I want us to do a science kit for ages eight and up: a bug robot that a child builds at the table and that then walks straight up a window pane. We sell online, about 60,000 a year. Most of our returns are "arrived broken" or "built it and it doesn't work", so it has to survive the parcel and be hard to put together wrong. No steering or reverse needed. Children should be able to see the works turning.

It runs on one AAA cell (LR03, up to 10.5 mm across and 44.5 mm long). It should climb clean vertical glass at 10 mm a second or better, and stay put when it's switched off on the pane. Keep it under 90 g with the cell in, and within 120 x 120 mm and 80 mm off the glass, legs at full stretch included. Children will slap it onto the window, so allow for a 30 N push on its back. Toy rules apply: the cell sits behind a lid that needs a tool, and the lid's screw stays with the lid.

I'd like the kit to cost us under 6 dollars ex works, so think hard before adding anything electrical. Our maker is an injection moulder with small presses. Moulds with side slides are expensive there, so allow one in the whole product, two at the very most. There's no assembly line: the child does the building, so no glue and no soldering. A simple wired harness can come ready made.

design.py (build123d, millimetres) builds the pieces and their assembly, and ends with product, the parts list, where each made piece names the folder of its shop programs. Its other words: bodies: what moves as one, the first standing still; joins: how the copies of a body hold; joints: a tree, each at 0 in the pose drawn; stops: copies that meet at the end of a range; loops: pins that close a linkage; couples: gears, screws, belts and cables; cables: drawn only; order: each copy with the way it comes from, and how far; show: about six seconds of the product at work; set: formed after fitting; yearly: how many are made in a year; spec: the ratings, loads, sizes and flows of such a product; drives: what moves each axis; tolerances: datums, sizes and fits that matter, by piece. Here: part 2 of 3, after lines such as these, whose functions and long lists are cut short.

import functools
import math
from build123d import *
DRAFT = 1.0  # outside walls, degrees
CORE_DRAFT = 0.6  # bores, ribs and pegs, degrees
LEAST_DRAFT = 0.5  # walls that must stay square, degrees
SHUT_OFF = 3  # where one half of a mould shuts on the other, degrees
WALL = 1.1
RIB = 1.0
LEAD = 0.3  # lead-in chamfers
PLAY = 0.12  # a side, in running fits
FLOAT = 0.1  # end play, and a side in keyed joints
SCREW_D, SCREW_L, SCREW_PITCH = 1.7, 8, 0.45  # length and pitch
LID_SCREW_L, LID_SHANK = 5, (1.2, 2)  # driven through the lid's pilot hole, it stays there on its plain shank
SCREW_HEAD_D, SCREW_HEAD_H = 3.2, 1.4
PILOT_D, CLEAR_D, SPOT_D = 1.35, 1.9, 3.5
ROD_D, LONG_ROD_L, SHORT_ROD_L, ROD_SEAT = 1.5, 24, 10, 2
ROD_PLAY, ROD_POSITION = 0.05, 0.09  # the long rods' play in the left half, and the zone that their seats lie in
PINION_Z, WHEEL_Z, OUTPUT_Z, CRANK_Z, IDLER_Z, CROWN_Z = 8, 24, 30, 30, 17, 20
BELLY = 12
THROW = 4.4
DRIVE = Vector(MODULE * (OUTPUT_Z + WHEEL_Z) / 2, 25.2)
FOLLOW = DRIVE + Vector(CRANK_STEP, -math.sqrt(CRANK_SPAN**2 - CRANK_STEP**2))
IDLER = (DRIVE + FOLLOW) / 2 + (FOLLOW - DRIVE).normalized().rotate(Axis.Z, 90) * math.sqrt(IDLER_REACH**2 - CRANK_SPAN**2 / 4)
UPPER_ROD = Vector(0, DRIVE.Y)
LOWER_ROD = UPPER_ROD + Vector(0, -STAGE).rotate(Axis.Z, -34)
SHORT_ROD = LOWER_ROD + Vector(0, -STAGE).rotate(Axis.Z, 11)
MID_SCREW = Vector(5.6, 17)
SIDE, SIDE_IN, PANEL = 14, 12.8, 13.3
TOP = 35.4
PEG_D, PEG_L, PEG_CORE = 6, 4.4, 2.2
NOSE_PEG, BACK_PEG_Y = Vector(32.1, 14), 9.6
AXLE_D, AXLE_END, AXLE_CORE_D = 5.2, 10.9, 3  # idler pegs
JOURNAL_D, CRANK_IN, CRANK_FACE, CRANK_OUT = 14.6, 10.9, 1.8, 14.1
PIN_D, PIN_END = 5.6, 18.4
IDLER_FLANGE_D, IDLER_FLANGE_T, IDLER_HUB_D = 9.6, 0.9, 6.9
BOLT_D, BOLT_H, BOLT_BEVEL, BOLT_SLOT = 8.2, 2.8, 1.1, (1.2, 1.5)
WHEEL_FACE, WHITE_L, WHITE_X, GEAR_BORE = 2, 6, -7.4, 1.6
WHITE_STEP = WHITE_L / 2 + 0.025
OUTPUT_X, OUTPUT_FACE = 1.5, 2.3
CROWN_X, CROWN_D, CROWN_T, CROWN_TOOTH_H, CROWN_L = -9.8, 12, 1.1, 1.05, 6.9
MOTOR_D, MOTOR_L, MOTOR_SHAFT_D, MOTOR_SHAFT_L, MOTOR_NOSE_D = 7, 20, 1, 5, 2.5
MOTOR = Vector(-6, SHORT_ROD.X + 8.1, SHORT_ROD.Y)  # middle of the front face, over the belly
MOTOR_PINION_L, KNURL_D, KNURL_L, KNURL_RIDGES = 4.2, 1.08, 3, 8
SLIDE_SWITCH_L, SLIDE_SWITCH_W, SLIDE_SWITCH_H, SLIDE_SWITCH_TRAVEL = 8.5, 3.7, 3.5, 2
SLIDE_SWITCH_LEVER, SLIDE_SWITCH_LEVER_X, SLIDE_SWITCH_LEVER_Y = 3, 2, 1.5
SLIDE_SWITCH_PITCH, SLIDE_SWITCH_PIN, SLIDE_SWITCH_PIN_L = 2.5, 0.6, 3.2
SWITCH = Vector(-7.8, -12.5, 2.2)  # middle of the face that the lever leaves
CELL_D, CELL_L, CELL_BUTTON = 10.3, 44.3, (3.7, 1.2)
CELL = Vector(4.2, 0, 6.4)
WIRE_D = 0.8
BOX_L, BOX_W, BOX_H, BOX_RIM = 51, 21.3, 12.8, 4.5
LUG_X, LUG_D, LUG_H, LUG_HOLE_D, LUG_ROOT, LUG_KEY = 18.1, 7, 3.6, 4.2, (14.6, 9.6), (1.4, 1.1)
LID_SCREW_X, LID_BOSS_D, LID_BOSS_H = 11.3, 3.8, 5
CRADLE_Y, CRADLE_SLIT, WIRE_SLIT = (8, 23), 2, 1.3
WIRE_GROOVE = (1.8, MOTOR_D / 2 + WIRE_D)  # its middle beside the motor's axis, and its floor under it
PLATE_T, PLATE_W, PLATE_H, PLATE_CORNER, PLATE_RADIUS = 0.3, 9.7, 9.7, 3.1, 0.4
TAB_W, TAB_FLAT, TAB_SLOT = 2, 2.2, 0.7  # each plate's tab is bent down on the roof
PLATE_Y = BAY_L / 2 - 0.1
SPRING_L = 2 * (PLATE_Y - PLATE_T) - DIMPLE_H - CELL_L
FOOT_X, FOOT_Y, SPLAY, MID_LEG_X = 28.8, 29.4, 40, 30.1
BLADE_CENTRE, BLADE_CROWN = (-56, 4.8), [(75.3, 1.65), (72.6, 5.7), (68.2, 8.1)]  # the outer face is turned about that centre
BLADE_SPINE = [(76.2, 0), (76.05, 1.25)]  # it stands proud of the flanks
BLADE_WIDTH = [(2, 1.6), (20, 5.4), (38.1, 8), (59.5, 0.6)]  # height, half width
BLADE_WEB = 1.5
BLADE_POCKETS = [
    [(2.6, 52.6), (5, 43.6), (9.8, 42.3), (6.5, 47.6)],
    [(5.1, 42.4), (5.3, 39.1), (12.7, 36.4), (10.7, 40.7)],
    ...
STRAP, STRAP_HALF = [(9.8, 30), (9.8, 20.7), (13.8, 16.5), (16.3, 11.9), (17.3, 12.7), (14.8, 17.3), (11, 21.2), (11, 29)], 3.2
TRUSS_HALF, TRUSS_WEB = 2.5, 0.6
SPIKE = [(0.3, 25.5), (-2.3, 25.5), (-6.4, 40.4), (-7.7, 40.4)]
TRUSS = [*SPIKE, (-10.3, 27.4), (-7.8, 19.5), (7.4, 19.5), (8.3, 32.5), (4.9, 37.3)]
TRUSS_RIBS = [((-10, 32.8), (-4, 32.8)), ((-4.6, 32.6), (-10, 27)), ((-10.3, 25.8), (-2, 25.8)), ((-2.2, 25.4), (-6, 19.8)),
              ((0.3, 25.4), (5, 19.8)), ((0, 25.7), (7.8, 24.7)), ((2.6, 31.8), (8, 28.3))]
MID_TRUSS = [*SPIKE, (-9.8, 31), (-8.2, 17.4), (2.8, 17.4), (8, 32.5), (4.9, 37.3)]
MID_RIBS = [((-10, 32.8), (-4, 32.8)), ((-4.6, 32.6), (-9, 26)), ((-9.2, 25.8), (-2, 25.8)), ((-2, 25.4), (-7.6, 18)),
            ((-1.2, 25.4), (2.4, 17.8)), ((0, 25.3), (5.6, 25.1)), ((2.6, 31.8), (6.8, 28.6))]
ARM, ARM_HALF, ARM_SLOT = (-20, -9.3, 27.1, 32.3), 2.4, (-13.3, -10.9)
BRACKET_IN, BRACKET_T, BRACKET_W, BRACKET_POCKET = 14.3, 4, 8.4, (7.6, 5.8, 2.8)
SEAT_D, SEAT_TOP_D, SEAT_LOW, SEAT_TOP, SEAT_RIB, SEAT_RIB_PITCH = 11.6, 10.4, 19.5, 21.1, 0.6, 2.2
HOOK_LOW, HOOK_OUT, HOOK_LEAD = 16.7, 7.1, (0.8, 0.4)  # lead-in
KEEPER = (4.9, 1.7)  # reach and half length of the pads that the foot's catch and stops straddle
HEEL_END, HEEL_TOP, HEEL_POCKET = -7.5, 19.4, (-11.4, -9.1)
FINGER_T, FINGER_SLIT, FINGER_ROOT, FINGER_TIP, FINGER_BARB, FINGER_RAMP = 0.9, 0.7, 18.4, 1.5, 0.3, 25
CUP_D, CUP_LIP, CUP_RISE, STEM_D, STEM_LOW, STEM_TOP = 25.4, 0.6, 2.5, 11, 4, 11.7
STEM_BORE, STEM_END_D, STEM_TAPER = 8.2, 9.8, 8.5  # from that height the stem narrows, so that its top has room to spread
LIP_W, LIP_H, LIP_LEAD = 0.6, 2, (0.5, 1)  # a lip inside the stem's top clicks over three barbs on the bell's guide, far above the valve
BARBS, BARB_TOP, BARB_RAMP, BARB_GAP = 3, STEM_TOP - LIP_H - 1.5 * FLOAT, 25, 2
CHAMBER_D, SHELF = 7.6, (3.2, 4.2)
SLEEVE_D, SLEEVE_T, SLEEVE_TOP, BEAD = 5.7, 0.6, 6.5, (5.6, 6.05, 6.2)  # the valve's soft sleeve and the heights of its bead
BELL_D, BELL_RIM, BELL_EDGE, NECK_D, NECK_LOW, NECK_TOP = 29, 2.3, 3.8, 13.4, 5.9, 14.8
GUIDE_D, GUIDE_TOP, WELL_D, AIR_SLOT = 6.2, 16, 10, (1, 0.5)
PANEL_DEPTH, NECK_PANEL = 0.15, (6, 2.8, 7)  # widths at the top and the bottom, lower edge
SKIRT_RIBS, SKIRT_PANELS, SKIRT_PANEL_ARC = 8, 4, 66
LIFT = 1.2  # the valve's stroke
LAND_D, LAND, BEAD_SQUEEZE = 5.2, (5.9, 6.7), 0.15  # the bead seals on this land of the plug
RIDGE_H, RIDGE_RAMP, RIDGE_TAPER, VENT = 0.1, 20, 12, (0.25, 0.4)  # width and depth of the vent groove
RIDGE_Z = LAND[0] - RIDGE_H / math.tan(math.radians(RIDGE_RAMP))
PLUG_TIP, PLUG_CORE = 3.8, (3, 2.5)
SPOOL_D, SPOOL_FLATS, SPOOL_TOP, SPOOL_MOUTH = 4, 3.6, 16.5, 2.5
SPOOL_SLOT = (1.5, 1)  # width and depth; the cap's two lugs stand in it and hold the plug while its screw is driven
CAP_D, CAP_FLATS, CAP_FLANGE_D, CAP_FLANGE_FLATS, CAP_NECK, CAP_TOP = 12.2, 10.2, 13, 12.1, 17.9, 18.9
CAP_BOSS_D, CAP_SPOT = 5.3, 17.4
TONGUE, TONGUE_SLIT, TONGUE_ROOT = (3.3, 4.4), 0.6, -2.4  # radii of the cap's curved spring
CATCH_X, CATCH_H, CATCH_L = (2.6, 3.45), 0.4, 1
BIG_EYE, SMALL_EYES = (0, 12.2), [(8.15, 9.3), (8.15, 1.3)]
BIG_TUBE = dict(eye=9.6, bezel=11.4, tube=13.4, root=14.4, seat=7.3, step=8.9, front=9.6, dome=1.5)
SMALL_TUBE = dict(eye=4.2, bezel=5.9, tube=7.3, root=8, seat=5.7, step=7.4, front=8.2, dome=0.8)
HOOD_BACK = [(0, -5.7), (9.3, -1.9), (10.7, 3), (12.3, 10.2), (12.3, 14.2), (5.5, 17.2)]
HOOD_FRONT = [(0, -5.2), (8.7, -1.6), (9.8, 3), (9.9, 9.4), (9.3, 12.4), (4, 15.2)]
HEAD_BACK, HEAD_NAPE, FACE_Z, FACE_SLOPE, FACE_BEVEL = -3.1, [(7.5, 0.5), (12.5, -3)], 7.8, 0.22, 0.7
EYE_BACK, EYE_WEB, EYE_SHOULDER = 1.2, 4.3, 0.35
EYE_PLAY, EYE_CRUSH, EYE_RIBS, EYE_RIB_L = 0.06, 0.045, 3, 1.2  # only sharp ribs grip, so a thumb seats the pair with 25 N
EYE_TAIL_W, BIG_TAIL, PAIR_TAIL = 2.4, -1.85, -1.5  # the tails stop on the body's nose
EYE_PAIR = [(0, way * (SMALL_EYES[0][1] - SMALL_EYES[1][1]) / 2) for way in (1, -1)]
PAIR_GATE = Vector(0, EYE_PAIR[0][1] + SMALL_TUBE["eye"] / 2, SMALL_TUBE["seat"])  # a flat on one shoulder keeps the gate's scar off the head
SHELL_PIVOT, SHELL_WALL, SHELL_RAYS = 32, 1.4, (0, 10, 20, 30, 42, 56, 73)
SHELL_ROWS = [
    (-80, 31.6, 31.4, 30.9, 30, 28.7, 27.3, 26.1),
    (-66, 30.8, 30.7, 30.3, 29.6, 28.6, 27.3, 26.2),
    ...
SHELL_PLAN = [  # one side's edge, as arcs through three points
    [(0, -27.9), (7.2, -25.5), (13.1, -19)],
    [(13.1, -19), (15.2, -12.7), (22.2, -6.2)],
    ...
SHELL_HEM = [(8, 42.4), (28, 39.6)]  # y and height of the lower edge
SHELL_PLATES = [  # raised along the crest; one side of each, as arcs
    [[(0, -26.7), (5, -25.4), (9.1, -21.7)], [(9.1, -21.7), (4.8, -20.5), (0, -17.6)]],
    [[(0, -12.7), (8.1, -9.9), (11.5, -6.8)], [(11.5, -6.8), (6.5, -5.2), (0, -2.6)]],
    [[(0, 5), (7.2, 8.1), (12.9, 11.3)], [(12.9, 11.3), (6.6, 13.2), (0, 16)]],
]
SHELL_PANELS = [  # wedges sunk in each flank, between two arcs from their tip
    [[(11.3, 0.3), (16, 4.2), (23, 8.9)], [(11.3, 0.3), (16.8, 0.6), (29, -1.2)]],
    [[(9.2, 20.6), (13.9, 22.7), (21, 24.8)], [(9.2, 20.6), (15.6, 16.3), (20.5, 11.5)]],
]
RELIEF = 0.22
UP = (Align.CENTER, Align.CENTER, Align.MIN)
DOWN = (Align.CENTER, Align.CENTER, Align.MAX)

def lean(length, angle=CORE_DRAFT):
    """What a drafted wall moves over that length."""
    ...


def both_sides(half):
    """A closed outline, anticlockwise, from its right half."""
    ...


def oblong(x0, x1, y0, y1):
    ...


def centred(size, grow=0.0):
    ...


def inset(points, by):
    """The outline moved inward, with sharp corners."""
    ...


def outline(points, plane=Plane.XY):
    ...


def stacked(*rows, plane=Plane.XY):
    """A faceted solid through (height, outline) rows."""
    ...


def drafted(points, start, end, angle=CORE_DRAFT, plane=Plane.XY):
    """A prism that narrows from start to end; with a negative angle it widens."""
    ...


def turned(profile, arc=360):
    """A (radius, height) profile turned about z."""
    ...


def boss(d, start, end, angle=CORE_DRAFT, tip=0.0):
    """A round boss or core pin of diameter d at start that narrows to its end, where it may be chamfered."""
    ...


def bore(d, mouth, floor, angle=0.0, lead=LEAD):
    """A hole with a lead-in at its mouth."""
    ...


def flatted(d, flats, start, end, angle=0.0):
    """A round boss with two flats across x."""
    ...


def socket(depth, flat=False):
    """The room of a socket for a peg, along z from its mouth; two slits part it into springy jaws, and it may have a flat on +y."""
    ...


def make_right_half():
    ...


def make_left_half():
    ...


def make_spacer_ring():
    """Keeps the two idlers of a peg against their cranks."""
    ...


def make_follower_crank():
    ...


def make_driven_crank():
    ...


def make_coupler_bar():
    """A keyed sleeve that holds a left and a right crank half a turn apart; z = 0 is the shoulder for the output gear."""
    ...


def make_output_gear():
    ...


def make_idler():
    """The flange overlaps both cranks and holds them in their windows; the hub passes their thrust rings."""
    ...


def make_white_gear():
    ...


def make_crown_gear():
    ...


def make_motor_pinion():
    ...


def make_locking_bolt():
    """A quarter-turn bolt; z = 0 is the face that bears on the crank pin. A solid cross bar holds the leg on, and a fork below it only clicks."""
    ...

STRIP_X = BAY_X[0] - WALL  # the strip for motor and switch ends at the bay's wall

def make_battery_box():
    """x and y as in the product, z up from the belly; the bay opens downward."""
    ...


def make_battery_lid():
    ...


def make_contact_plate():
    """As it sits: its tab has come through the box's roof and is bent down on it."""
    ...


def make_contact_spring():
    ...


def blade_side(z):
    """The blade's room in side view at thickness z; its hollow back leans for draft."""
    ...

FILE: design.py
@functools.cache
def half_blade():
    """One side of a leaf-shaped blade, before its pockets."""
    outer, (inner, widest) = BLADE_SPINE[0][0], BLADE_CROWN[2]
    with BuildPart() as blade:
        with BuildSketch(Plane((*BLADE_CENTRE, 0), x_dir=(1, 0, 0), z_dir=(0, -1, 0)).rotated((0, 0, -5))):
            with BuildLine():
                ThreePointArc(*BLADE_CROWN)
                Polyline((inner, widest), (inner - 3, widest), (inner - 3, 0), *BLADE_SPINE, BLADE_CROWN[0])
            make_face()
        revolve(axis=Axis((*BLADE_CENTRE, 0), (0, 0, 1)), revolution_arc=55)
        loft([blade_side(-0.5), blade_side(widest + 0.5)], ruled=True, mode=Mode.INTERSECT)
        with BuildSketch(Plane.YZ):
            with BuildLine():
                ThreePointArc(*BLADE_WIDTH[:3])
                Polyline(BLADE_WIDTH[2], BLADE_WIDTH[3], (BLADE_WIDTH[3][0], -1), (BLADE_WIDTH[0][0], -1), BLADE_WIDTH[0])
            make_face()
        extrude(amount=outer, both=True, mode=Mode.INTERSECT)
    return blade.part


def truss_pockets(truss, ribs):
    """The cells that rim and ribs leave in a truss."""
    with BuildSketch() as cells:
        add(outline(truss))
        offset(amount=-RIB, kind=Kind.INTERSECTION)
        for start, end in ribs:
            SlotCenterPoint((Vector(start) + Vector(end)) / 2, end, RIB, mode=Mode.SUBTRACT)
    return [[(edge @ 0) for edge in cell.outer_wire().order_edges()] for cell in cells.faces() if cell.area > RIB**2]


def half_leg(truss, ribs):
    """One side of blade, strap and truss."""
    with BuildPart() as leg:
        add(half_blade())
        add(drafted(STRAP, 0, STRAP_HALF, DRAFT))
        add(drafted(truss, 0, TRUSS_HALF))
        add([drafted(pocket, BLADE_WEB, BLADE_CROWN[2][1], -DRAFT) for pocket in BLADE_POCKETS], mode=Mode.SUBTRACT)
        add([drafted(pocket, TRUSS_WEB, TRUSS_HALF, -CORE_DRAFT) for pocket in truss_pockets(truss, ribs)], mode=Mode.SUBTRACT)
    return leg.part


ACROSS = Vector(math.sin(math.radians(SPLAY)), 0, -math.cos(math.radians(SPLAY)))  # the product's x, seen from the front left leg
ALONG = Vector(ACROSS.Z, 0, -ACROSS.X)
BRACKET = Plane(ACROSS * (BRACKET_IN - FOOT_X) + ALONG * FOOT_Y + Vector(0, BELLY, 0), x_dir=ALONG, z_dir=ACROSS)  # its face toward the cranks
BRACKET_HOLES = [(-p.X, p.Y) for p in (DRIVE, FOLLOW)]


def bracket(width):
    with BuildPart() as bar:
        with BuildSketch(BRACKET):
            SlotCenterPoint((Vector(BRACKET_HOLES[0]) + Vector(BRACKET_HOLES[1])) / 2, BRACKET_HOLES[0], width)
        extrude(amount=BRACKET_T)
    return bar.part


def crank_pin_eye():
    """A bore through the slanted bracket."""
    r, middle, reach = PIN_D / 2, BRACKET_T / 2, lean(BRACKET_T / 2, SPLAY + SHUT_OFF)
    waist, flare = r - FLOAT, r - FLOAT + lean(BRACKET_T, DRAFT)
    with BuildPart() as hole:
        Cylinder(r + PLAY, BRACKET_T, align=UP)
        # reliefs at both mouths let the mould's halves shut off inside it
        add(stacked((0, oblong(-reach - FLOAT, FLOAT, -flare, flare)), (middle, oblong(-FLOAT, FLOAT, -waist, waist)), (BRACKET_T, oblong(-FLOAT, reach + FLOAT, -flare, flare))))
    return hole.part


@functools.cache
def corner_leg():
    slot, lip, ceiling = CAP_FLANGE_FLATS / 2 + FLOAT, CAP_FLATS / 2 + FLOAT, CAP_NECK - 0.05
    with BuildPart() as leg:
        add(half_leg(TRUSS, TRUSS_RIBS))
        # the foot slides in between two hooks, under a ribbed seat with a keeper pad on each side
        for way, (corner, _) in zip((-1, 1), TRUSS[len(SPIKE) + 1:]):
            hook = [(lip, HOOK_LOW), (HOOK_OUT - 0.4, HOOK_LOW), (HOOK_OUT, HOOK_LOW + 0.4), (way * corner, SEAT_LOW), (HOOK_OUT, SEAT_LOW + 0.5), (slot, SEAT_LOW + 0.5), (slot, ceiling), (lip, ceiling)]
            add(drafted([(way * x, y) for x, y in hook], 0, TRUSS_HALF))
        mouth = [(ceiling, TRUSS_HALF - HOOK_LEAD[0]), (ceiling, TRUSS_HALF), (ceiling - HOOK_LEAD[1], TRUSS_HALF)]
        add(drafted(mouth, -slot, slot, 0, Plane.YZ), mode=Mode.SUBTRACT)
        comb = [(k * SEAT_RIB_PITCH + way * SEAT_RIB / 2, y) for k in (-1, 0, 1) for way, y in ((-1, SEAT_LOW), (-1, CAP_TOP), (1, CAP_TOP), (1, SEAT_LOW))]
        seat = drafted([(-SEAT_D, SEAT_LOW), *comb, (SEAT_D, SEAT_LOW), (SEAT_D, SEAT_TOP), (-SEAT_D, SEAT_TOP)], 0, SEAT_D / 2 + 0.5, LEAST_DRAFT)
        add(seat & Plane.ZX * turned([(0, 0), (SEAT_D / 2, 0), (SEAT_D / 2, SEAT_LOW + 0.2), (SEAT_TOP_D / 2, SEAT_TOP), (0, SEAT_TOP)]))
        for way in (1, -1):
            add(drafted(oblong(way * SEAT_RIB_PITCH, way * KEEPER[0], CAP_TOP, SEAT_LOW + 0.2), 0, KEEPER[1], LEAST_DRAFT))
        # slotted arm to the bracket
        add(drafted(oblong(*ARM), 0, ARM_HALF, DRAFT))
        pitch = (ARM[3] - ARM[2] - WALL) / 2
        for k in range(2):
            add(drafted(oblong(*ARM_SLOT, ARM[2] + WALL + k * pitch, ARM[2] + (k + 1) * pitch), TRUSS_WEB, ARM_HALF, -DRAFT), mode=Mode.SUBTRACT)
        mirror(about=Plane.XY)
        split(bisect_by=BRACKET.offset(1.2), keep=Keep.TOP)
        add(bracket(BRACKET_W))
        holes = [Vector(p) for p in BRACKET_HOLES]
        length, width, depth = BRACKET_POCKET
        middle = Plane(BRACKET.from_local_coords((holes[0] + holes[1]) / 2), x_dir=BRACKET.from_local_coords(holes[0]) - BRACKET.from_local_coords(holes[1]), z_dir=ACROSS)
        floor = oblong(0.8 - length / 2, length / 2 - 0.8, -width / 2, width / 2 - lean(depth, SPLAY + DRAFT))
        add(stacked((0, centred((length, width))), (depth, floor), plane=middle), mode=Mode.SUBTRACT)  # pocket
        add([BRACKET * (Pos(hole) * crank_pin_eye()) for hole in holes], mode=Mode.SUBTRACT)
        add(BRACKET * (Pos(holes[1]) * boss(BOLT_D + 2 * PLAY, BRACKET_T + BOLT_H, FOOT_X, 0)), mode=Mode.SUBTRACT)  # the lower bolt goes in straight
    return leg.part


def make_leg_a():
    """Front left and rear right."""
    with BuildPart() as leg:
        add(corner_leg())
    return leg.part


def make_leg_b():
    """Front right and rear left."""
    with BuildPart() as leg:
        mirror(corner_leg(), about=Plane.XY)
    return leg.part


def make_middle_leg():
    """It has no foot: a solid post stands in a lug of the battery box, a key keeps it square, and a long finger beside the post clicks under the lug."""
    x, top, r = LUG_X - MID_LEG_X, BELLY + LUG_H, LUG_HOLE_D / 2 - FLOAT / 2
    tip, barb, land = BELLY - FINGER_TIP, LUG_HOLE_D / 2 + FINGER_BARB, BELLY - LEAD
    slit = x - r + FINGER_T + FINGER_SLIT / 2
    with BuildPart() as leg:
        add(half_leg(MID_TRUSS, MID_RIBS))
        add(drafted(oblong(x - r - FLOAT / 2, HEEL_END, top, HEEL_TOP), 0, TRUSS_HALF - 0.1, DRAFT))
        add(drafted(oblong(*HEEL_POCKET, top + 1.4, HEEL_TOP - RIB), TRUSS_WEB, TRUSS_HALF, -DRAFT), mode=Mode.SUBTRACT)
        add(drafted(oblong(x + r - 0.5, x + LUG_D / 2, top - LUG_KEY[1], top + 0.5), 0, LUG_KEY[0] / 2, DRAFT))
        mirror(about=Plane.XY)
        shank = Plane((x, 0, 0), x_dir=(1, 0, 0), z_dir=(0, 1, 0))
        add(shank * boss(2 * r, top + 0.5, tip, 0, LEAD))
        hook = turned([(0, BELLY - FLOAT / 2), (barb, BELLY - FLOAT / 2), (barb, land), (barb - lean(land - tip, FINGER_RAMP), tip), (0, tip)])
        add(shank * (hook & drafted(oblong(-LUG_D, 0, -r / 2, r / 2), 0, BELLY, 0)))
        for way in (1, -1):
            with BuildSketch(Plane.XY) as gap:
                SlotCenterPoint((slit, tip), (slit, FINGER_ROOT - FINGER_SLIT / 2), FINGER_SLIT)
            extrude(gap.sketch, way * TRUSS_HALF, taper=-DRAFT, mode=Mode.SUBTRACT)
    return leg.part


# ---------------------------------------------------------------- feet

# The valve is the bead of the cup's sleeve; shut, it seals on the plug's land, and the vacuum presses it on.
# With friction from 0.3 to 0.9, a pull of 0.35 to 0.85 N draws the plug's ridge through the bead, and 0.25 to 0.6 N shuts it again.
# The vent is one groove of 0.1 mm2: the first cup to open still pulls with over 1 N for 0.1 s, and against that the second one opens.


def make_suction_cup():
    """Soft, 40 Shore A; it flattens by 2 before the bell's ribs land on it."""
    r, stem, hollow, room, sleeve, bead = CUP_D / 2, STEM_D / 2, STEM_BORE / 2, CHAMBER_D / 2, SLEEVE_D / 2, LAND_D / 2 - BEAD_SQUEEZE
    root, lip, lip_low = stem + lean(STEM_TAPER - STEM_LOW, LEAST_DRAFT), hollow - LIP_W, STEM_TOP - LIP_H
    with BuildPart() as cup:
        with BuildSketch(Plane.XZ):
            with BuildLine():
                ThreePointArc((r - 0.5, 0), (r * 0.64, CUP_RISE * 0.68), (room, CUP_RISE))
                Polyline((room, CUP_RISE), (room, SHELF[0]), (sleeve, SHELF[0]), (sleeve, BEAD[0]), (bead, BEAD[1]), (bead, BEAD[2]), (sleeve - 0.1, SLEEVE_TOP), (sleeve + SLEEVE_T, SLEEVE_TOP),
                         (sleeve + SLEEVE_T, SHELF[1]), (hollow - lean(lip_low - SHELF[1], LEAST_DRAFT), SHELF[1]), (hollow, lip_low), (lip, lip_low), (lip, STEM_TOP - LIP_LEAD[1]),
                         (lip + LIP_LEAD[0], STEM_TOP), (STEM_END_D / 2, STEM_TOP), (stem, STEM_TAPER), (root, STEM_LOW))
                ThreePointArc((root, STEM_LOW), (r * 0.72, CUP_RISE), (r, CUP_LIP))
                Polyline((r, CUP_LIP), (r, 0), (r - 0.5, 0))
            make_face()
        revolve(axis=Axis.Z)
    return cup.part


@functools.cache
def barb_gaps():
    """Wedges that part the bell's barbs; higher up, the spokes that carry its guide stand in them."""
    with BuildPart() as gaps:
        with PolarLocations(0, BARBS):
            add(drafted(oblong(GUIDE_D / 4, STEM_D / 2, -BARB_GAP / 2, BARB_GAP / 2), LAND[1] + LIFT, GUIDE_TOP, SHUT_OFF))
    return gaps.part


def barb_windows():
    """The room over each barb, up through the bell's roof, in which the mould's halves shut off."""
    inner, crest = GUIDE_D / 2 - LEAD, STEM_BORE / 2
    return turned([(inner, BARB_TOP), (crest, BARB_TOP), (crest + lean(GUIDE_TOP - BARB_TOP, SHUT_OFF), GUIDE_TOP), (inner, GUIDE_TOP)]) - barb_gaps()


def make_foot_bell():
    """Its long guide keeps the foot square on the plug's spool, and its two ends stop the valve's stroke."""
    r, neck, stem, crest, roof = BELL_D / 2, NECK_D / 2, STEM_D / 2 + FLOAT, STEM_BORE / 2, STEM_TOP + WALL
    top, low = neck - lean(NECK_TOP - NECK_LOW, DRAFT), LAND[1] + LIFT
    skirt = [(r - 0.7, BELL_EDGE), (neck + 0.5, NECK_LOW - 0.2)]
    with BuildPart() as bell:
        add(turned([(r - RIB, BELL_RIM), (r - 0.2, BELL_RIM), (r, BELL_RIM + 0.2), (r, BELL_EDGE - 0.6), *skirt, (neck, NECK_LOW + 0.4), (top, NECK_TOP - LEAD), (top - LEAD, NECK_TOP),
                    (WELL_D / 2, NECK_TOP), (WELL_D / 2 - lean(NECK_TOP - roof), roof), (0, roof),
                    (0, STEM_TOP), (stem - lean(STEM_TOP - NECK_LOW), STEM_TOP), (stem, NECK_LOW - 0.5), (stem + 0.7, NECK_LOW - WALL), (r - RIB - 0.1, BELL_EDGE - RIB)]))
        # barbs for the cup's lip, with a window over each and spokes between the windows
        add(turned([(0, low), (crest - lean(BARB_TOP - LEAD - low, BARB_RAMP), low), (crest, BARB_TOP - LEAD), (crest, BARB_TOP), (0, BARB_TOP)]) - barb_gaps())
        add(barb_gaps() & boss(STEM_D, roof, NECK_TOP - LEAD, 0))
        add(barb_windows(), mode=Mode.SUBTRACT)
        add([boss(GUIDE_D, STEM_TOP, GUIDE_TOP), boss(GUIDE_D, BARB_TOP, STEM_TOP, 0), boss(GUIDE_D, BARB_TOP, low)])
        add(bore(SPOOL_D + 2 * FLOAT, low, GUIDE_TOP, LEAST_DRAFT), mode=Mode.SUBTRACT)
        add(drafted(centred((STEM_BORE, AIR_SLOT[0])), low, low + AIR_SLOT[1], DRAFT), mode=Mode.SUBTRACT)  # air passes the plug's shoulder here
        # ribs under the skirt press the cup flat; sunk panels on skirt and neck
        rib = [(stem + 1, NECK_LOW - WALL - 0.5), (r - 2, BELL_EDGE - RIB - 0.1), (r - 2, BELL_EDGE - 0.4), (stem + 1, NECK_LOW - 0.6)]
        with BuildPart(mode=Mode.PRIVATE) as one_rib:
            extrude(outline(rib, Plane.XZ), RIB / 2, both=True)
        with PolarLocations(0, SKIRT_RIBS):
            add(one_rib.part)
        (r0, z0), (r1, z1) = skirt
        slope = (z1 - z0) / (r1 - r0)
        panel = [(x, z0 + slope * (x - r0) + rise) for x, rise in ((r1 + 1.5, -PANEL_DEPTH), (r, -PANEL_DEPTH), (r, 1), (r1 + 1.5, 1))]
        wide, narrow, low = NECK_PANEL
        shield = stacked(*[(x, both_sides([(narrow / 2, low), (wide / 2, NECK_TOP)])) for x in (stem, neck + 1)], plane=Plane.YZ) - boss(NECK_D - 2 * PANEL_DEPTH, NECK_LOW, NECK_TOP + 1, DRAFT)
        with PolarLocations(0, SKIRT_PANELS, (360 / SKIRT_PANELS - SKIRT_PANEL_ARC) / 2):
            add(turned(panel, SKIRT_PANEL_ARC), mode=Mode.SUBTRACT)
        with PolarLocations(0, 2, 90):
            add(shield, mode=Mode.SUBTRACT)
    return bell.part


def make_valve_plug():
    """Its ridge holds the valve shut, its groove vents the cup, and its shoulder then picks the bell up. Air passes the flats of its spool."""
    r, taper = LAND_D / 2, RIDGE_Z - RIDGE_H / math.tan(math.radians(RIDGE_TAPER))
    with BuildPart() as plug:
        add(turned([(0, PLUG_TIP), (r - 0.4, PLUG_TIP), (r, PLUG_TIP + 0.4), (r, taper), (r + RIDGE_H, RIDGE_Z), (r, LAND[0]), (r, LAND[1]), (0, LAND[1])]))
        add(flatted(SPOOL_D, SPOOL_FLATS, LAND[1], SPOOL_TOP, LEAST_DRAFT))
        chamfer(plug.faces().sort_by(Axis.Z)[-1].edges(), 1.5 * FLOAT)
        add(drafted(centred((SPOOL_SLOT[0], LAND_D)), SPOOL_TOP, SPOOL_TOP - SPOOL_SLOT[1]), mode=Mode.SUBTRACT)
        add(drafted(oblong(r - VENT[1], LAND_D, -VENT[0] / 2, VENT[0] / 2), PLUG_TIP, RIDGE_Z, 0), mode=Mode.SUBTRACT)
        add(boss(PLUG_CORE[0], PLUG_TIP, PLUG_TIP + PLUG_CORE[1], 3, 0.5), mode=Mode.SUBTRACT)
        add(boss(CLEAR_D, SPOOL_TOP, SPOOL_TOP - SPOOL_MOUTH, tip=0.2), mode=Mode.SUBTRACT)
        add(boss(PILOT_D + lean(SCREW_L / 2), SPOOL_TOP - SPOOL_MOUTH, CAP_SPOT - SCREW_L - RIB, LEAST_DRAFT), mode=Mode.SUBTRACT)  # blind, so that no air leaks along the screw
    return plug.part


def make_foot_cap():
    """It slides into the leg toward +y: the catch on its tongue ducks under a keeper pad and springs up behind it as the two stops meet the pads."""
    low, gap, (inner, outer) = NECK_TOP + 2 * FLOAT, KEEPER[1] + FLOAT / 2, TONGUE
    less = 2 * lean(GUIDE_TOP - LAND[1], LEAST_DRAFT) - FLOAT / 2
    lugs = drafted(centred((SPOOL_SLOT[0] - FLOAT, LAND_D)), SPOOL_TOP, SPOOL_TOP - SPOOL_SLOT[1] + FLOAT / 2)
    with BuildPart() as cap:
        add(flatted(CAP_FLANGE_D, CAP_FLANGE_FLATS, CAP_NECK, CAP_TOP))
        chamfer(cap.faces().sort_by(Axis.Z)[-1].edges(), LEAD)
        add(flatted(CAP_D, CAP_FLATS, CAP_NECK, low, DRAFT))
        add(flatted(CAP_D - 2 * WALL, CAP_FLATS - 2 * WALL, low, CAP_NECK, DRAFT), mode=Mode.SUBTRACT)
        add(boss(CAP_BOSS_D, CAP_NECK, GUIDE_TOP))
        add(flatted(SPOOL_D - less, SPOOL_FLATS - less, GUIDE_TOP, SPOOL_TOP) - lugs, mode=Mode.SUBTRACT)  # the spool's end is keyed in here
        add(lugs & boss(SPOOL_FLATS, GUIDE_TOP, NECK_TOP))  # their tips enter the bell's guide
        add(boss(SPOT_D, CAP_TOP, CAP_SPOT), mode=Mode.SUBTRACT)
        Hole(CLEAR_D / 2)
        with BuildSketch(Plane.XY.offset(CAP_NECK)) as slit:
            for grow, mode in ((TONGUE_SLIT, Mode.ADD), (0, Mode.SUBTRACT)):
                band = Circle(outer + grow, mode=Mode.PRIVATE) - Circle(inner - grow, mode=Mode.PRIVATE)
                add(band & outline(oblong(TONGUE_ROOT - TONGUE_SLIT + grow, CATCH_X[1] + grow, gap - grow, CAP_D)), mode=mode)
        extrude(slit.sketch, CAP_TOP - CAP_NECK, mode=Mode.SUBTRACT)
        catch = [(gap, CAP_TOP), (gap + CATCH_L, CAP_TOP), (gap + 0.2, CAP_TOP + CATCH_H), (gap, CAP_TOP + CATCH_H)]
        add(drafted(catch, *CATCH_X, 0, Plane.YZ) & (boss(2 * outer, 0, 2 * CAP_TOP, 0) - boss(2 * inner, 0, 2 * CAP_TOP, 0)))
        for way in (1, -1):
            add(drafted(oblong(way * CATCH_X[0], way * CATCH_X[1], -gap - CATCH_L, -gap), CAP_TOP, CAP_TOP + CATCH_H))
    return cap.part

# ---------------------------------------------------------------- head and shell

TUBES = [(BIG_TUBE, [BIG_EYE]), (SMALL_TUBE, [(way * x, y) for x, y in SMALL_EYES for way in (1, -1)])]


def hood(share):
    """The head as a solid: share 0 is its outside, 1 its room."""
    wall, back = WALL * share, HEAD_BACK - share
    with BuildPart() as solid:
        add(stacked((back, inset(both_sides(HOOD_BACK), wall)), (FACE_Z, inset(both_sides(HOOD_FRONT), wall))))
        for way in (1, -1):
            split(bisect_by=Plane((0, 0, FACE_Z - wall - 0.02), z_dir=(way * FACE_SLOPE, 0, 1)), keep=Keep.BOTTOM)
        if not share:  # chin, cheeks and brow are bevelled
            face = solid.faces().filter_by(lambda f: f.normal_at().Z > 0.9)
            chamfer([edge for edge in face.edges() if abs(edge.center().X) > FACE_BEVEL], FACE_BEVEL)
        for size, spots in TUBES:
            root, tube, bezel = size["root"] / 2 - wall, size["tube"] / 2 - wall, size["bezel"] / 2
            front = [(tube, size["seat"]), (0, size["seat"])] if share else [(tube, size["step"] - LEAD), (tube - LEAD, size["step"]), (bezel, size["step"]), (bezel - 0.2, size["front"]), (0, size["front"])]
            with Locations(*spots):
                add(turned([(0, back), (root, back), *front]))
    return solid.part


def nape(forward=0.0):
    """All that lies behind the head, whose rim follows the body's nose."""
    (y0, z0), (y1, z1) = HEAD_NAPE
    side = [(-40, z0 + forward), (y0, z0 + forward), (y1, z1 + forward), (50, z1 + forward), (50, -40), (-40, -40)]
    return stacked((-50, side), (50, side), plane=Plane.YZ)


def make_head():
    with BuildPart() as head:
        add(hood(0))
        add(hood(1), mode=Mode.SUBTRACT)
        add(nape(), mode=Mode.SUBTRACT)
        add(boss(PEG_D + 2.3, FACE_Z, 0) & hood(0.5))
        add(socket(FACE_Z - WALL - 0.7, flat=True), mode=Mode.SUBTRACT)
        for size, spots in TUBES:
            with Locations(*spots):
                add(bore(size["eye"] + 2 * EYE_PLAY, size["seat"], BIG_TUBE["front"], lead=0.2), mode=Mode.SUBTRACT)
    return head.part


def eye(size):
    """A domed stud, cored from behind, with crush ribs and a shoulder that stops behind the bezel."""
    r, seat, front, dome = size["eye"] / 2, size["seat"], size["front"] - 0.1, size["dome"]
    core, crest = r - 0.95, r + EYE_PLAY + EYE_CRUSH
    with BuildPart() as stud:
        with BuildSketch(Plane.XZ):
            with BuildLine():
                Polyline((core, front - 0.6), (core + lean(front), EYE_BACK), (r + EYE_SHOULDER - lean(front), EYE_BACK), (r + EYE_SHOULDER, seat), (r, seat), (r, front))
                TangentArc((0, front + dome), (r, front), tangent=(1, 0))
                Line((0, front + dome), (0, front + dome - 1.2))
                TangentArc((0, front + dome - 1.2), (core, front - 0.6), tangent=(1, 0))
            make_face()
        revolve(axis=Axis.Z)
        rows = [(z, [(tip, 0), (tip - LEAD, LEAD), (tip - LEAD, -LEAD)]) for z, tip in ((seat, crest), (seat + EYE_RIB_L, crest), (seat + EYE_RIB_L + 2 * LEAD, r - FLOAT / 2))]
        with PolarLocations(0, EYE_RIBS, 180):
            add(stacked(*rows))
    return stud.part


def make_large_eye():
    with BuildPart() as large:
        add(eye(BIG_TUBE))
        outer = BIG_TUBE["eye"] / 2 + EYE_SHOULDER - LEAD / 2
        add(drafted(oblong(-EYE_TAIL_W / 2, EYE_TAIL_W / 2, -outer + 0.15, -outer + 1.2), EYE_BACK + 1, BIG_TAIL))
    return large.part


def make_eye_pair():
    with BuildPart() as eyes:
        with Locations(*EYE_PAIR):
            add(eye(SMALL_TUBE))
        add(drafted(centred((WALL, 2 * EYE_PAIR[0][1] - SMALL_TUBE["eye"])), EYE_WEB, PAIR_TAIL, LEAST_DRAFT))
        split(bisect_by=Plane(PAIR_GATE, z_dir=(0, 1, -lean(1, LEAST_DRAFT))), keep=Keep.BOTTOM)
    return eyes.part


@functools.cache
def dome(depth):
    """All that lies under the back shell's skin, or that depth below it."""
    rays, sections = [*(-a for a in SHELL_RAYS[:0:-1]), *SHELL_RAYS], []
    rays[0], rays[-1] = rays[0] - depth, rays[-1] + depth
    for tilt, *radii in SHELL_ROWS:
        plane = Plane((0, 0, SHELL_PIVOT), x_dir=(1, 0, 0), z_dir=Vector(0, -1, 0).rotate(Axis.X, -tilt))
        points = [Vector(0, r - depth).rotate(Axis.Z, -a) for a, r in zip(rays, [*radii[:0:-1], *radii])]
        sections.append(plane * Wire([Edge.make_spline(points, parameters=rays), Edge.make_line(points[-1], points[0])]))
    return Solid.make_loft(sections)


def hem(rise=0.0):
    """All that lies below the shell's lower edge."""
    (y0, z0), (y1, z1) = SHELL_HEM
    side = [(-60, 0), (60, 0), (60, z1 + rise), (y1, z1 + rise), (y0, z0 + rise), (-60, z0 + rise)]
    return stacked((-60, side), (60, side), plane=Plane.YZ)


def plan_prism(arcs, low, angle=0.0):
    """All that lies over a symmetric outline of arcs."""
    with BuildPart() as prism:
        with BuildSketch(Plane.XY.offset(low)):
            with BuildLine():
                for arc in arcs:
                    ThreePointArc(*arc)
                mirror(about=Plane.YZ)
            make_face()
        extrude(amount=SHELL_PIVOT, dir=(0, 0, 1), taper=angle)
    return prism.part


def make_back_shell():
    seat = BELLY + TOP
    with BuildPart() as shell:
        add(dome(0))
        add(hem(), mode=Mode.SUBTRACT)
        add(plan_prism(SHELL_PLAN, SHELL_PIVOT, CORE_DRAFT), mode=Mode.INTERSECT)
        for plate in SHELL_PLATES:
            add(plan_prism(plate, SHELL_HEM[0][1]) & dome(-RELIEF))
        add(dome(SHELL_WALL), mode=Mode.SUBTRACT)
        for rear, front in SHELL_PANELS:
            for way in (1, -1):
                with BuildPart(mode=Mode.PRIVATE) as wedge:
                    with BuildSketch(Plane.XY.offset(SHELL_HEM[1][1])):
                        with BuildLine():
                            ends = [ThreePointArc(*[(way * x, y) for x, y in arc]) @ 1 for arc in (rear, front)]
                            Polyline(ends[0], (way * SHELL_PIVOT, ends[0].Y), ends[1])
                        make_face()
                    extrude(amount=SHELL_PIVOT, dir=(0, 0, 1))
                add(wedge.part - dome(RELIEF), mode=Mode.SUBTRACT)
        # sockets for the body's pegs, which stand on both halves
        for way in (1, -1):
            place = Pos(0, way * BACK_PEG_Y, seat)
            add((place * (boss(PEG_D + 2 * WALL, 0, SHELL_PIVOT / 2, -CORE_DRAFT) - socket(SHELL_PIVOT / 2))) & dome(SHELL_WALL / 2))
    return shell.part


# ---------------------------------------------------------------- bought parts


def make_screw(length, shank=None):
    r, head, point = SCREW_D / 2, SCREW_HEAD_D / 2, LEAD if shank else 0.7
    neck = [(r, -shank[1]), (shank[0] / 2, -shank[1]), (shank[0] / 2, 0)] if shank else [(r, 0)]
    with BuildPart() as screw:
        add(turned([(0, -length), (r - point, -length), (r, point - length), *neck, (head, 0), (head, 0.8), (1.1, SCREW_HEAD_H), (0, SCREW_HEAD_H)]))
        with Locations((0, 0, SCREW_HEAD_H)), PolarLocations(0, 2, 0, 180):
            Box(1.8, 0.45, 0.8, align=DOWN, mode=Mode.SUBTRACT)
    return screw.part


def make_rod(length):
    with BuildPart() as rod:
        Cylinder(ROD_D / 2, length, align=UP)
        chamfer(rod.edges().filter_by(GeomType.CIRCLE), ROD_D / 10)
    return rod.part


def make_cell():
    r, shoulder = CELL_D / 2, CELL_L - CELL_BUTTON[1]
    with BuildPart() as cell:
        add(turned([(0, 0), (r - 0.4, 0), (r, 0.5), (r, shoulder - 0.5), (r - 0.4, shoulder), (0, shoulder)]))
        Cylinder(CELL_BUTTON[0] / 2, CELL_L, align=UP)
    return cell.part


def make_motor_can():
    with BuildPart() as can:
        Cylinder(MOTOR_D / 2, MOTOR_L, align=DOWN)
        fillet(can.edges().group_by(Axis.Z)[-1], 0.4)
        Cylinder(MOTOR_NOSE_D / 2, 0.5, align=UP)
        with Locations((0, 0, -MOTOR_L)):
            Cylinder(MOTOR_D / 2 - 0.5, 0.8, mode=Mode.SUBTRACT)  # the rear cap lies inside the rim
        with Locations((0, 0, 0.5)):
            Hole(MOTOR_SHAFT_D / 2 + 0.03, MOTOR_L - 1.5)
    return can.part


def make_motor_shaft():
    with BuildPart() as shaft:
        with Locations((0, 0, MOTOR_SHAFT_L)):
            Cylinder(MOTOR_SHAFT_D / 2, MOTOR_SHAFT_L + MOTOR_L - 3, align=DOWN)
        chamfer(shaft.edges().group_by(Axis.Z)[-1], 0.1)
        with BuildSketch(Plane.XY.offset(MOTOR_SHAFT_L - KNURL_L - 0.5)):  # straight knurl
            with PolarLocations(KNURL_D / 2 - 0.1, KNURL_RIDGES):
                RegularPolygon(0.1, 4)
        extrude(amount=KNURL_L)
    return shaft.part


def make_slide_switch_body():
    with BuildPart() as body:
        with Locations((0, 0, SLIDE_SWITCH_H / 2)):
            Box(SLIDE_SWITCH_L - 0.1, SLIDE_SWITCH_W - 0.4, SLIDE_SWITCH_H)  # base
            with Locations((0, 0, 0.4)):
                Box(SLIDE_SWITCH_L, SLIDE_SWITCH_W, SLIDE_SWITCH_H - 0.8)  # steel frame folded round it
            with Locations((0, 0, SLIDE_SWITCH_H / 2)):
                Box(SLIDE_SWITCH_LEVER_X + SLIDE_SWITCH_TRAVEL + 0.2, SLIDE_SWITCH_LEVER_Y + 0.2, 2, mode=Mode.SUBTRACT)
        with Locations((0, 0, 2 - SLIDE_SWITCH_PIN_L)), GridLocations(SLIDE_SWITCH_PITCH, 0, 3, 1):
            Box(SLIDE_SWITCH_PIN, 0.4, 4)
    return body.part


def make_slide_switch_lever():
    with BuildPart() as lever:  # at the off end of its travel
        with Locations((-SLIDE_SWITCH_TRAVEL / 2, 0, SLIDE_SWITCH_H - 0.95)):
            Box(SLIDE_SWITCH_LEVER_X, SLIDE_SWITCH_LEVER_Y, SLIDE_SWITCH_LEVER + 0.95, align=UP)
    return lever.part


# ---------------------------------------------------------------- places

LIFTED = Vector(0, 0, BELLY)
CORNERS = {"front left": (1, -1), "rear left": (1, 1), "front right": (-1, -1), "rear right": (-1, 1)}  # side, end


def at_end(point, end):
    return Vector(end * point.X, point.Y)


def spot(x, point):
    return (x, point.X, BELLY + point.Y)


def across(x, point, angle=0.0, side=1):
    """A piece's z along the product's x (or -x), its x turned up from +y by angle."""
    return Location(Plane(spot(x, point), x_dir=Vector(0, 1, 0).rotate(Axis.X, angle), z_dir=(side, 0, 0)))


def meshed(centre, angle, count, other, other_count):
    """The angle at which the gear at other meshes with the one at centre."""
    line = math.degrees(math.atan2((other - centre).Y, (other - centre).X))
    return line + 180 - (180 - count * (line - angle)) / other_count


def throw(side, end):
    """The left pins point to the middle of the body, the right ones away from it."""
    return Vector(-side * end * THROW, 0)


def pin_angle(side, end):
    return 90 + 90 * side * end


def leg_turn(side, end):
    return math.degrees(math.atan2(end * math.cos(math.radians(SPLAY)), side * math.sin(math.radians(SPLAY))))


def foot(side, end):
    return Location((side * FOOT_X, end * FOOT_Y + throw(side, end).X, 0), (0, 0, leg_turn(side, end)))


def cap_place(side, end):
    """Each foot slides in from the outer side of its leg."""
    return foot(side, end) * Rot(0, 0, 90 - 90 * side * end)


def forward(x, y, z):
    """A piece's z toward the head, its y up."""
    return Location(Plane(Vector(x, y, z) + LIFTED, x_dir=(1, 0, 0), z_dir=(0, -1, 0)))


WHITE_RODS = [LOWER_ROD, UPPER_ROD, LOWER_ROD, UPPER_ROD]
WHITE_ANGLES = [meshed(DRIVE, 0, OUTPUT_Z, UPPER_ROD, WHEEL_Z)]
for wheel, pinion in ((UPPER_ROD, LOWER_ROD), (LOWER_ROD, UPPER_ROD), (UPPER_ROD, LOWER_ROD)):
    WHITE_ANGLES.insert(0, meshed(wheel, WHITE_ANGLES[0], WHEEL_Z, pinion, PINION_Z))
CROWN_ANGLE = meshed(LOWER_ROD, WHITE_ANGLES[0], WHEEL_Z, SHORT_ROD, PINION_Z)
ROTOR_ANGLE = (180 - CROWN_ANGLE * CROWN_Z) / PINION_Z
HEAD = forward(0, -NOSE_PEG.X, NOSE_PEG.Y)
SWITCH_PLACE = Location(Plane(LIFTED + SWITCH + (0, 0, SLIDE_SWITCH_H), x_dir=(0, -1, 0), z_dir=(0, 0, -1)))

if __name__ == "__main__":
    driven, follower, idler, bolt = make_driven_crank(), make_follower_crank(), make_idler(), make_locking_bolt()
    bar, output, white, ring = make_coupler_bar(), make_output_gear(), make_white_gear(), make_spacer_ring()
    leg_a, leg_b, middle_leg, eye_pair = make_leg_a(), make_leg_b(), make_middle_leg(), make_eye_pair()
    cup, bell, plug, cap = make_suction_cup(), make_foot_bell(), make_valve_plug(), make_foot_cap()
    screw, long_rod, plate = make_screw(SCREW_L), make_rod(LONG_ROD_L), make_contact_plate()
    corners, upright, origin = list(CORNERS.values()), Rot(90, 0, 0), Vector(0, 0)
    assembly = Compound(children=[
        across(0, origin, 180, -1) * make_right_half(),  # Right body half-1
        across(0, origin) * make_left_half(),  # Left body half-1
        *[across(AXLE_END + RIB, p) * screw for p in (at_end(IDLER, -1), IDLER, MID_SCREW)],  # Screw
        *[across(-LONG_ROD_L / 2, p) * long_rod for p in (LOWER_ROD, UPPER_ROD)],  # Long rod
        across(-LONG_ROD_L / 2, SHORT_ROD) * make_rod(SHORT_ROD_L),  # Short rod-1
        across(CROWN_X, SHORT_ROD, CROWN_ANGLE) * make_crown_gear(),  # Crown gear-1
        *[across(WHITE_X + k * WHITE_STEP, WHITE_RODS[k], WHITE_ANGLES[k]) * white for k in range(4)],  # White gear
        *[across(OUTPUT_X, at_end(DRIVE, end), pin_angle(1, end)) * bar for end in (-1, 1)],  # Coupler bar
        *[across(OUTPUT_X, at_end(DRIVE, end)) * output for end in (-1, 1)],  # Output gear
        *[across(s * CRANK_IN, at_end(DRIVE, e), pin_angle(s, e), s) * driven for s, e in corners],  # Driven crank
        *[across(s * CRANK_IN, at_end(FOLLOW, e), pin_angle(s, e), s) * follower for s, e in corners],  # Follower crank
        *[across(s * (CRANK_IN - IDLER_FLANGE_T - FLOAT), at_end(IDLER, e), meshed(at_end(DRIVE, e), 0, CRANK_Z, at_end(IDLER, e), IDLER_Z), s) * idler for s, e in corners],  # Idler
        *[across(0, at_end(IDLER, end)) * ring for end in (-1, 1)],  # Spacer ring
        *[across(s * PIN_END, at_end(axis, e) + throw(s, e), 90, s) * bolt for axis in (DRIVE, FOLLOW) for s, e in corners],  # Locking bolt
        Pos(LIFTED) * make_battery_box(),  # Battery box-1
        Pos(LIFTED) * make_battery_lid(),  # Battery lid-1
        Location(LIFTED + (LID_SCREW_X, 0, 0), (180, 0, 0)) * make_screw(LID_SCREW_L, LID_SHANK),  # Lid screw-1
        forward(CELL.X, -PLATE_Y, CELL.Z) * Rot(0, 180, 0) * plate,  # Contact plate-1
        forward(CELL.X, PLATE_Y, CELL.Z) * plate,  # Contact plate-2
        forward(CELL.X, PLATE_Y - PLATE_T, CELL.Z) * make_contact_spring(),  # Contact spring-1
        forward(CELL.X, PLATE_Y - PLATE_T - SPRING_L, CELL.Z) * make_cell(),  # Cell-1
        forward(*MOTOR) * make_motor_can(),  # Motor can-1
        forward(*MOTOR) * make_motor_shaft(),  # Motor shaft-1
        forward(*MOTOR) * Location((0, 0, MOTOR_SHAFT_L - MOTOR_PINION_L), (0, 0, ROTOR_ANGLE)) * make_motor_pinion(),  # Motor pinion-1
        SWITCH_PLACE * make_slide_switch_body(),  # Switch body-1
        SWITCH_PLACE * make_slide_switch_lever(),  # Switch lever-1
        *[foot(s, e) * upright * leg_a for s, e in corners if s != e],  # Leg A
        *[foot(s, e) * upright * leg_b for s, e in corners if s == e],  # Leg B
        *[Rot(0, 0, turn) * Pos(MID_LEG_X, 0, 0) * upright * middle_leg for turn in (0, 180)],  # Middle leg
        *[foot(s, e) * cup for s, e in corners],  # Suction cup
        *[foot(s, e) * bell for s, e in corners],  # Foot bell
        *[cap_place(s, e) * plug for s, e in corners],  # Valve plug
        *[cap_place(s, e) * cap for s, e in corners],  # Foot cap
        *[foot(s, e) * Pos(0, 0, CAP_SPOT) * screw for s, e in corners],  # Screw
        HEAD * make_head(),  # Head-1
        HEAD * Pos(*BIG_EYE) * make_large_eye(),  # Large eye-1
        *[HEAD * Pos(way * SMALL_EYES[0][0], (SMALL_EYES[0][1] + SMALL_EYES[1][1]) / 2) * eye_pair for way in (1, -1)],  # Eye pair
        Pos(0, 0, 0) * make_back_shell(),  # Back shell-1
    ])

# ---------------------------------------------------------------- product

LIME, BLUE, GREY = "#b9d621 plastic", "clear #4a9cc0 plastic", "#6b6c70 plastic"
POM = "acetal (POM)"
MOULDED = {
    "Right body half": ("ABS", BLUE), "Left body half": ("ABS", BLUE), "Head": ("ABS", BLUE), "Spacer ring": ("ABS", BLUE),
    "Locking bolt": ("ABS", BLUE), "Foot bell": ("ABS", BLUE), "Foot cap": ("ABS", BLUE), "Valve plug": ("ABS", BLUE),
    "Driven crank": (POM, GREY), "Follower crank": (POM, GREY), "Idler": (POM, GREY), "Output gear": (POM, GREY),
    "Coupler bar": (POM, GREY), "Crown gear": (POM, GREY), "White gear": (POM, "white plastic"), "Motor pinion": (POM, "black plastic"),
    "Leg A": ("ABS", LIME), "Leg B": ("ABS", LIME), "Middle leg": ("ABS", LIME), "Back shell": ("ABS", LIME),
    "Large eye": ("ABS", LIME), "Eye pair": ("ABS", LIME), "Battery box": ("ABS", LIME), "Battery lid": ("ABS", LIME),
    "Suction cup": ("TPE", "#7fbf2a plastic"),
}
MOTOR_NAME, SWITCH_NAME = "coreless motor 7 x 20, knurled shaft 1, 1.5 V, 19500 rpm", "slide switch SPDT, 8.5 x 3.7, 2 mm travel, lever 3"

NUMBER = {name: k + 1 for k, name in enumerate(CORNERS)}
LEGS = {"front left": "Leg A-1", "rear right": "Leg A-2", "rear left": "Leg B-1", "front right": "Leg B-2"}
SHAFTS = {-1: "front shaft", 1: "rear shaft"}
X, Y, Z = (1, 0, 0), (0, 1, 0), (0, 0, 1)

bodies = {"frame": ["Right body half-1"], "rotor": ["Motor shaft-1", "Motor pinion-1"], "crown": ["Crown gear-1"], "switch": ["Switch lever-1"]}
joints = [
    {"name": "switch", "type": "slide", "on": "frame", "moves": "switch", "at": LIFTED + SWITCH, "axis": (0, -1, 0), "range": [0, SLIDE_SWITCH_TRAVEL]},
    {"name": "rotor", "type": "hinge", "on": "frame", "moves": "rotor", "at": LIFTED + MOTOR, "axis": Y},
    {"name": "crown", "type": "hinge", "on": "frame", "moves": "crown", "at": spot(CROWN_X + CROWN_L / 2, SHORT_ROD), "axis": X},
]
couples = [
    {"follows": "white 4", "drive": "front shaft", "ratio": -OUTPUT_Z / WHEEL_Z, "between": ["White gear-4", "Output gear-1"]},
    {"follows": "rear shaft", "drive": "white 4", "ratio": -WHEEL_Z / OUTPUT_Z, "between": ["Output gear-2", "White gear-4"]},
    *[{"follows": f"white {k}", "drive": f"white {k + 1}", "ratio": -WHEEL_Z / PINION_Z, "between": [f"White gear-{k}", f"White gear-{k + 1}"]} for k in (3, 2, 1)],
    {"follows": "crown", "drive": "white 1", "ratio": -WHEEL_Z / PINION_Z, "between": ["Crown gear-1", "White gear-1"]},
    {"follows": "rotor", "drive": "crown", "ratio": CROWN_Z / PINION_Z, "between": ["Motor pinion-1", "Crown gear-1"]},
]
joins = [
    *[[rod, "Right body half-1", "press"] for rod in ("Long rod-1", "Long rod-2", "Short rod-1")],
    ["Motor pinion-1", "Motor shaft-1", "press"],
    ["Motor can-1", "Battery box-1", "press"],
    ["Switch body-1", "Battery box-1", "snap"],
    ["Contact spring-1", "Contact plate-2", "solder"],
    *[[copy, "Head-1", "press"] for copy in ("Large eye-1", "Eye pair-1", "Eye pair-2")],
    *[[copy, "Right body half-1", "press"] for copy in ("Head-1", "Back shell-1")],
    *[[f"Middle leg-{k}", "Battery box-1", "snap"] for k in (1, 2)],
]
loops, stops = [], []
for k in range(4):
    bodies[f"white {k + 1}"] = [f"White gear-{k + 1}"]
    joints.append({"name": f"white {k + 1}", "type": "hinge", "on": "frame", "moves": f"white {k + 1}", "at": spot(WHITE_X + (k + 1) * WHITE_STEP, WHITE_RODS[k]), "axis": X})
for k, (end, shaft) in enumerate(SHAFTS.items()):
    bodies[shaft] = [f"Coupler bar-{k + 1}", f"Output gear-{k + 1}"]
    joints.append({"name": shaft, "type": "hinge", "on": "frame", "moves": shaft, "at": spot(0, at_end(DRIVE, end)), "axis": X})
for corner, (side, end) in CORNERS.items():
    n, shaft = NUMBER[corner], SHAFTS[end]
    leg, sole, follow, idle = f"{corner} leg", f"{corner} valve", f"{corner} follower", f"{corner} idler"
    bracket_x = side * (BRACKET_IN + BRACKET_T / 2)
    bodies[shaft] += [f"Driven crank-{n}", f"Locking bolt-{n}"]
    bodies[idle], bodies[follow] = [f"Idler-{n}"], [f"Follower crank-{n}", f"Locking bolt-{n + 4}"]
    bodies[leg], bodies[sole] = [LEGS[corner], f"Foot cap-{n}", f"Valve plug-{n}", f"Screw-{n + 3}"], [f"Foot bell-{n}", f"Suction cup-{n}"]
    joints += [
        {"name": idle, "type": "hinge", "on": "frame", "moves": idle, "at": spot(side * AXLE_END, at_end(IDLER, end)), "axis": X},
        {"name": follow, "type": "hinge", "on": "frame", "moves": follow, "at": spot(side * PANEL, at_end(FOLLOW, end)), "axis": X},
        {"name": leg, "type": "hinge", "on": shaft, "moves": leg, "at": spot(bracket_x, at_end(DRIVE, end) + throw(side, end)), "axis": X},
        # the foot can also be turned on its spool against the bead's grip
        {"name": sole, "type": "slide", "on": leg, "moves": sole, "at": foot(side, end).position + (0, 0, NECK_TOP), "axis": (0, 0, -1), "range": [0, LIFT], "holds_by": [f"Valve plug-{n}", f"Suction cup-{n}"]},
    ]
    couples += [
        {"follows": idle, "drive": shaft, "ratio": -CRANK_Z / IDLER_Z, "between": [f"Idler-{n}", f"Driven crank-{n}"]},
        {"follows": follow, "drive": idle, "ratio": -IDLER_Z / CRANK_Z, "between": [f"Follower crank-{n}", f"Idler-{n}"]},
    ]
    loops.append({"between": [leg, follow], "at": spot(bracket_x, at_end(FOLLOW, end) + throw(side, end)), "axis": X})
    stops += [{"joint": sole, "at": 0, "between": [f"Foot cap-{n}", f"Foot bell-{n}"]}, {"joint": sole, "at": LIFT, "between": [f"Valve plug-{n}", f"Foot bell-{n}"]}]
    joins += [
        [f"Locking bolt-{n}", f"Driven crank-{n}", "snap"],
        [f"Locking bolt-{n + 4}", f"Follower crank-{n}", "snap"],
        [f"Suction cup-{n}", f"Foot bell-{n}", "snap"],
        [f"Foot cap-{n}", LEGS[corner], "snap"],
    ]


def put(*copies, way=X, travel=30):
    return {"put": list(copies), "from": way, "travel": travel}


DOWNWARD, AHEAD = (0, 0, -1), (0, -1, 0)
# The cranks are laid in open view with their timing marks level, the left pins inward; the keyed bars carry that from side to side.
# Each crank rim gets two drops of oil. Each cup's stem is wetted and pressed into its bell until it clicks.
order = [
    {"group": "negative terminal", "steps": [{"put": ["Contact plate-2"]}, put("Contact spring-1", way=AHEAD, travel=5)]},
    {"group": "motor", "steps": [{"put": ["Motor can-1", "Motor shaft-1"]}, put("Motor pinion-1", way=AHEAD, travel=8)]},
    {"group": "battery box", "steps": [
        {"put": ["Battery box-1"]},
        *[put(terminal, way=DOWNWARD, travel=18) for terminal in ("Contact plate-1", "@negative terminal")],
        put("Switch body-1", "Switch lever-1", way=Z, travel=18),
        put("@motor", way=Y),
    ]},
    *[{"group": f"{corner} foot", "steps": [
        {"put": [f"Foot bell-{n}"]},
        put(f"Valve plug-{n}", way=DOWNWARD, travel=16),
        put(f"Foot cap-{n}", way=Z, travel=6),
        put(f"Screw-{n + 3}", way=Z, travel=12),
        put(f"Suction cup-{n}", way=DOWNWARD, travel=12),
    ]} for corner, n in NUMBER.items()],
    {"group": "head", "steps": [{"put": ["Head-1"]}, put("Large eye-1", "Eye pair-1", "Eye pair-2", way=Y, travel=16)]},
    {"put": ["Right body half-1"]},
    put("Long rod-1", "Long rod-2", "Short rod-1"),
    put("Crown gear-1"),
    put("Driven crank-3", "Driven crank-4", travel=35),
    *[put(f"White gear-{k}") for k in (1, 2, 3, 4)],
    put("Follower crank-3", "Follower crank-4", travel=35),
    put("Idler-3", "Idler-4"),
    put("Spacer ring-1", "Spacer ring-2"),
    put("Coupler bar-1", "Coupler bar-2"),
    put("@battery box", travel=40),
    put("Output gear-1", "Output gear-2"),
    put("Idler-1", "Idler-2"),
    put("Driven crank-1", "Driven crank-2"),
    put("Follower crank-1", "Follower crank-2"),
    put("Left body half-1"),
    put("Screw-3", travel=15),
    put("Screw-1", "Screw-2", travel=15),
    put("Cell-1", way=DOWNWARD, travel=15),
    {"put": ["Battery lid-1"], "turn": {"at": (STRIP_X, 0, BELLY + WALL), "axis": Y, "angle": 13}, "path": [(1.8, 0, -0.45), (0, 0, -6)]},
    put("Lid screw-1", way=DOWNWARD, travel=8),
]
for corner, (side, end) in CORNERS.items():
    n, outward = NUMBER[corner], (side, 0, 0)
    order.append(put(LEGS[corner], way=outward, travel=12))
    for number, axis in ((n, DRIVE), (n + 4, FOLLOW)):
        order.append({"put": [f"Locking bolt-{number}"], "turn": {"at": spot(side * PIN_END, at_end(axis, end) + throw(side, end)), "axis": outward, "angle": -90}, "path": [(side * 20, 0, 0)]})
order += [
    *[put(f"@{corner} foot", way=(side * math.cos(math.radians(SPLAY)), -end * math.sin(math.radians(SPLAY)), 0), travel=16) for corner, (side, end) in CORNERS.items()],
    put("Middle leg-1", "Middle leg-2", way=Z, travel=50),
    put("@head", way=AHEAD, travel=12),
    put("Back shell-1", way=Z, travel=22),
]


def lead(colour, *points):
    """A lead in the battery box through (place over the belly, direction) points."""
    return {"d": WIRE_D, "finish": f"{colour} plastic", "through": [["frame", LIFTED + place, way] for place, way in points]}


VENT_ANGLE, STEP_SECONDS = round(math.degrees(math.asin(LIFT / THROW))), 0.55
show = [{"move": {"switch": SLIDE_SWITCH_TRAVEL}, "seconds": 0.4}]
for step in range(10):
    valves = [f"{corner} valve" for corner, (side, end) in CORNERS.items() if (side == end) == bool(step % 2)]
    for angle, span, lift in ((VENT_ANGLE, VENT_ANGLE, LIFT), (180 - VENT_ANGLE, 180 - 2 * VENT_ANGLE, LIFT), (180, VENT_ANGLE, 0)):
        show.append({"move": {"front shaft": 180 * step + angle, **dict.fromkeys(valves, lift)}, "seconds": STEP_SECONDS * span / 180, "steady": True})
show.append({"move": {"switch": 0}, "seconds": 0.3})

TAG_Z, TAG_Y = BOX_H + PLATE_T + WIRE_D / 2, PLATE_Y - TAB_FLAT
PIN_Z = SWITCH.Z + SLIDE_SWITCH_H + SLIDE_SWITCH_PIN_L
MOTOR_END, MOTOR_LEAD = MOTOR.Y + MOTOR_L - 0.4, MOTOR_D / 5
WIRE_BEND, TRAY_X = 3 * WIRE_D + FLOAT, STRIP_X - WIRE_SLIT
TRAY_Z = PIN_Z - 1 - 2 * WIRE_BEND
IN_GROOVE = Vector(MOTOR.X + WIRE_GROOVE[0], 0, MOTOR.Z - WIRE_GROOVE[1] + WIRE_SLIT / 2)
BACK_LOOP = (IN_GROOVE + Vector(MOTOR.X - MOTOR_LEAD, 0, MOTOR.Z)) / 2 + Vector(0, MOTOR_END + WIRE_BEND, 0)

product = {
    "name": "Wall-climbing bug robot",
    "yearly": 60000,
    "pieces": {
        **{name: {"folder": name.lower().replace(" ", "_"), "material": material, "finish": finish} for name, (material, finish) in MOULDED.items()},
        "Contact plate": {"folder": "contact_plate", "material": "steel DC01", "finish": "nickel", "set": True},
        "Contact spring": {"folder": "contact_spring", "material": "spring steel", "finish": "nickel"},
        "Screw": {"bought": f"TAPPING {SCREW_D}x{SCREW_L}"},
        "Lid screw": {"bought": f"captive thread-forming screw {SCREW_D} x {LID_SCREW_L}, cross recess", "material": "steel", "finish": "zinc steel", "grams": 0.12,
                      "threads": [{"male": True, "d": SCREW_D, "pitch": -SCREW_PITCH, "from": [0, 0, -LID_SHANK[1]], "to": [0, 0, -LID_SCREW_L]}]},
        "Long rod": {"bought": f"ISO2338 {ROD_D}x{LONG_ROD_L}"},
        "Short rod": {"bought": f"ISO2338 {ROD_D}x{SHORT_ROD_L}"},
        "Cell": {"bought": "CELL AAA"},
        "Motor can": {"bought": MOTOR_NAME, "material": "steel, nickel plated", "finish": "nickel", "grams": 3.3},
        "Motor shaft": {"bought": MOTOR_NAME, "material": "stainless steel", "finish": "steel", "grams": 0.18},
        "Switch body": {"bought": SWITCH_NAME, "material": "zinc steel", "finish": "zinc steel", "grams": 0.24},
        "Switch lever": {"bought": SWITCH_NAME, "material": "pom", "finish": "black plastic", "grams": 0.04},
    },
    # The seats of the long rods set the centres of the white gears: their core pins stand in one wire-cut insert of each mould.
    "tolerances": {
        half: {"features": [{"at": (side * rod.X, rod.Y, LONG_ROD_L / 2 - ROD_SEAT / 2), "position": ROD_POSITION} for rod in (UPPER_ROD, LOWER_ROD)]}
        for half, side in (("Left body half", 1), ("Right body half", -1))
    },
    "bodies": bodies,
    "joins": joins,
    "joints": joints,
    "stops": stops,
    "loops": loops,
    "couples": couples,
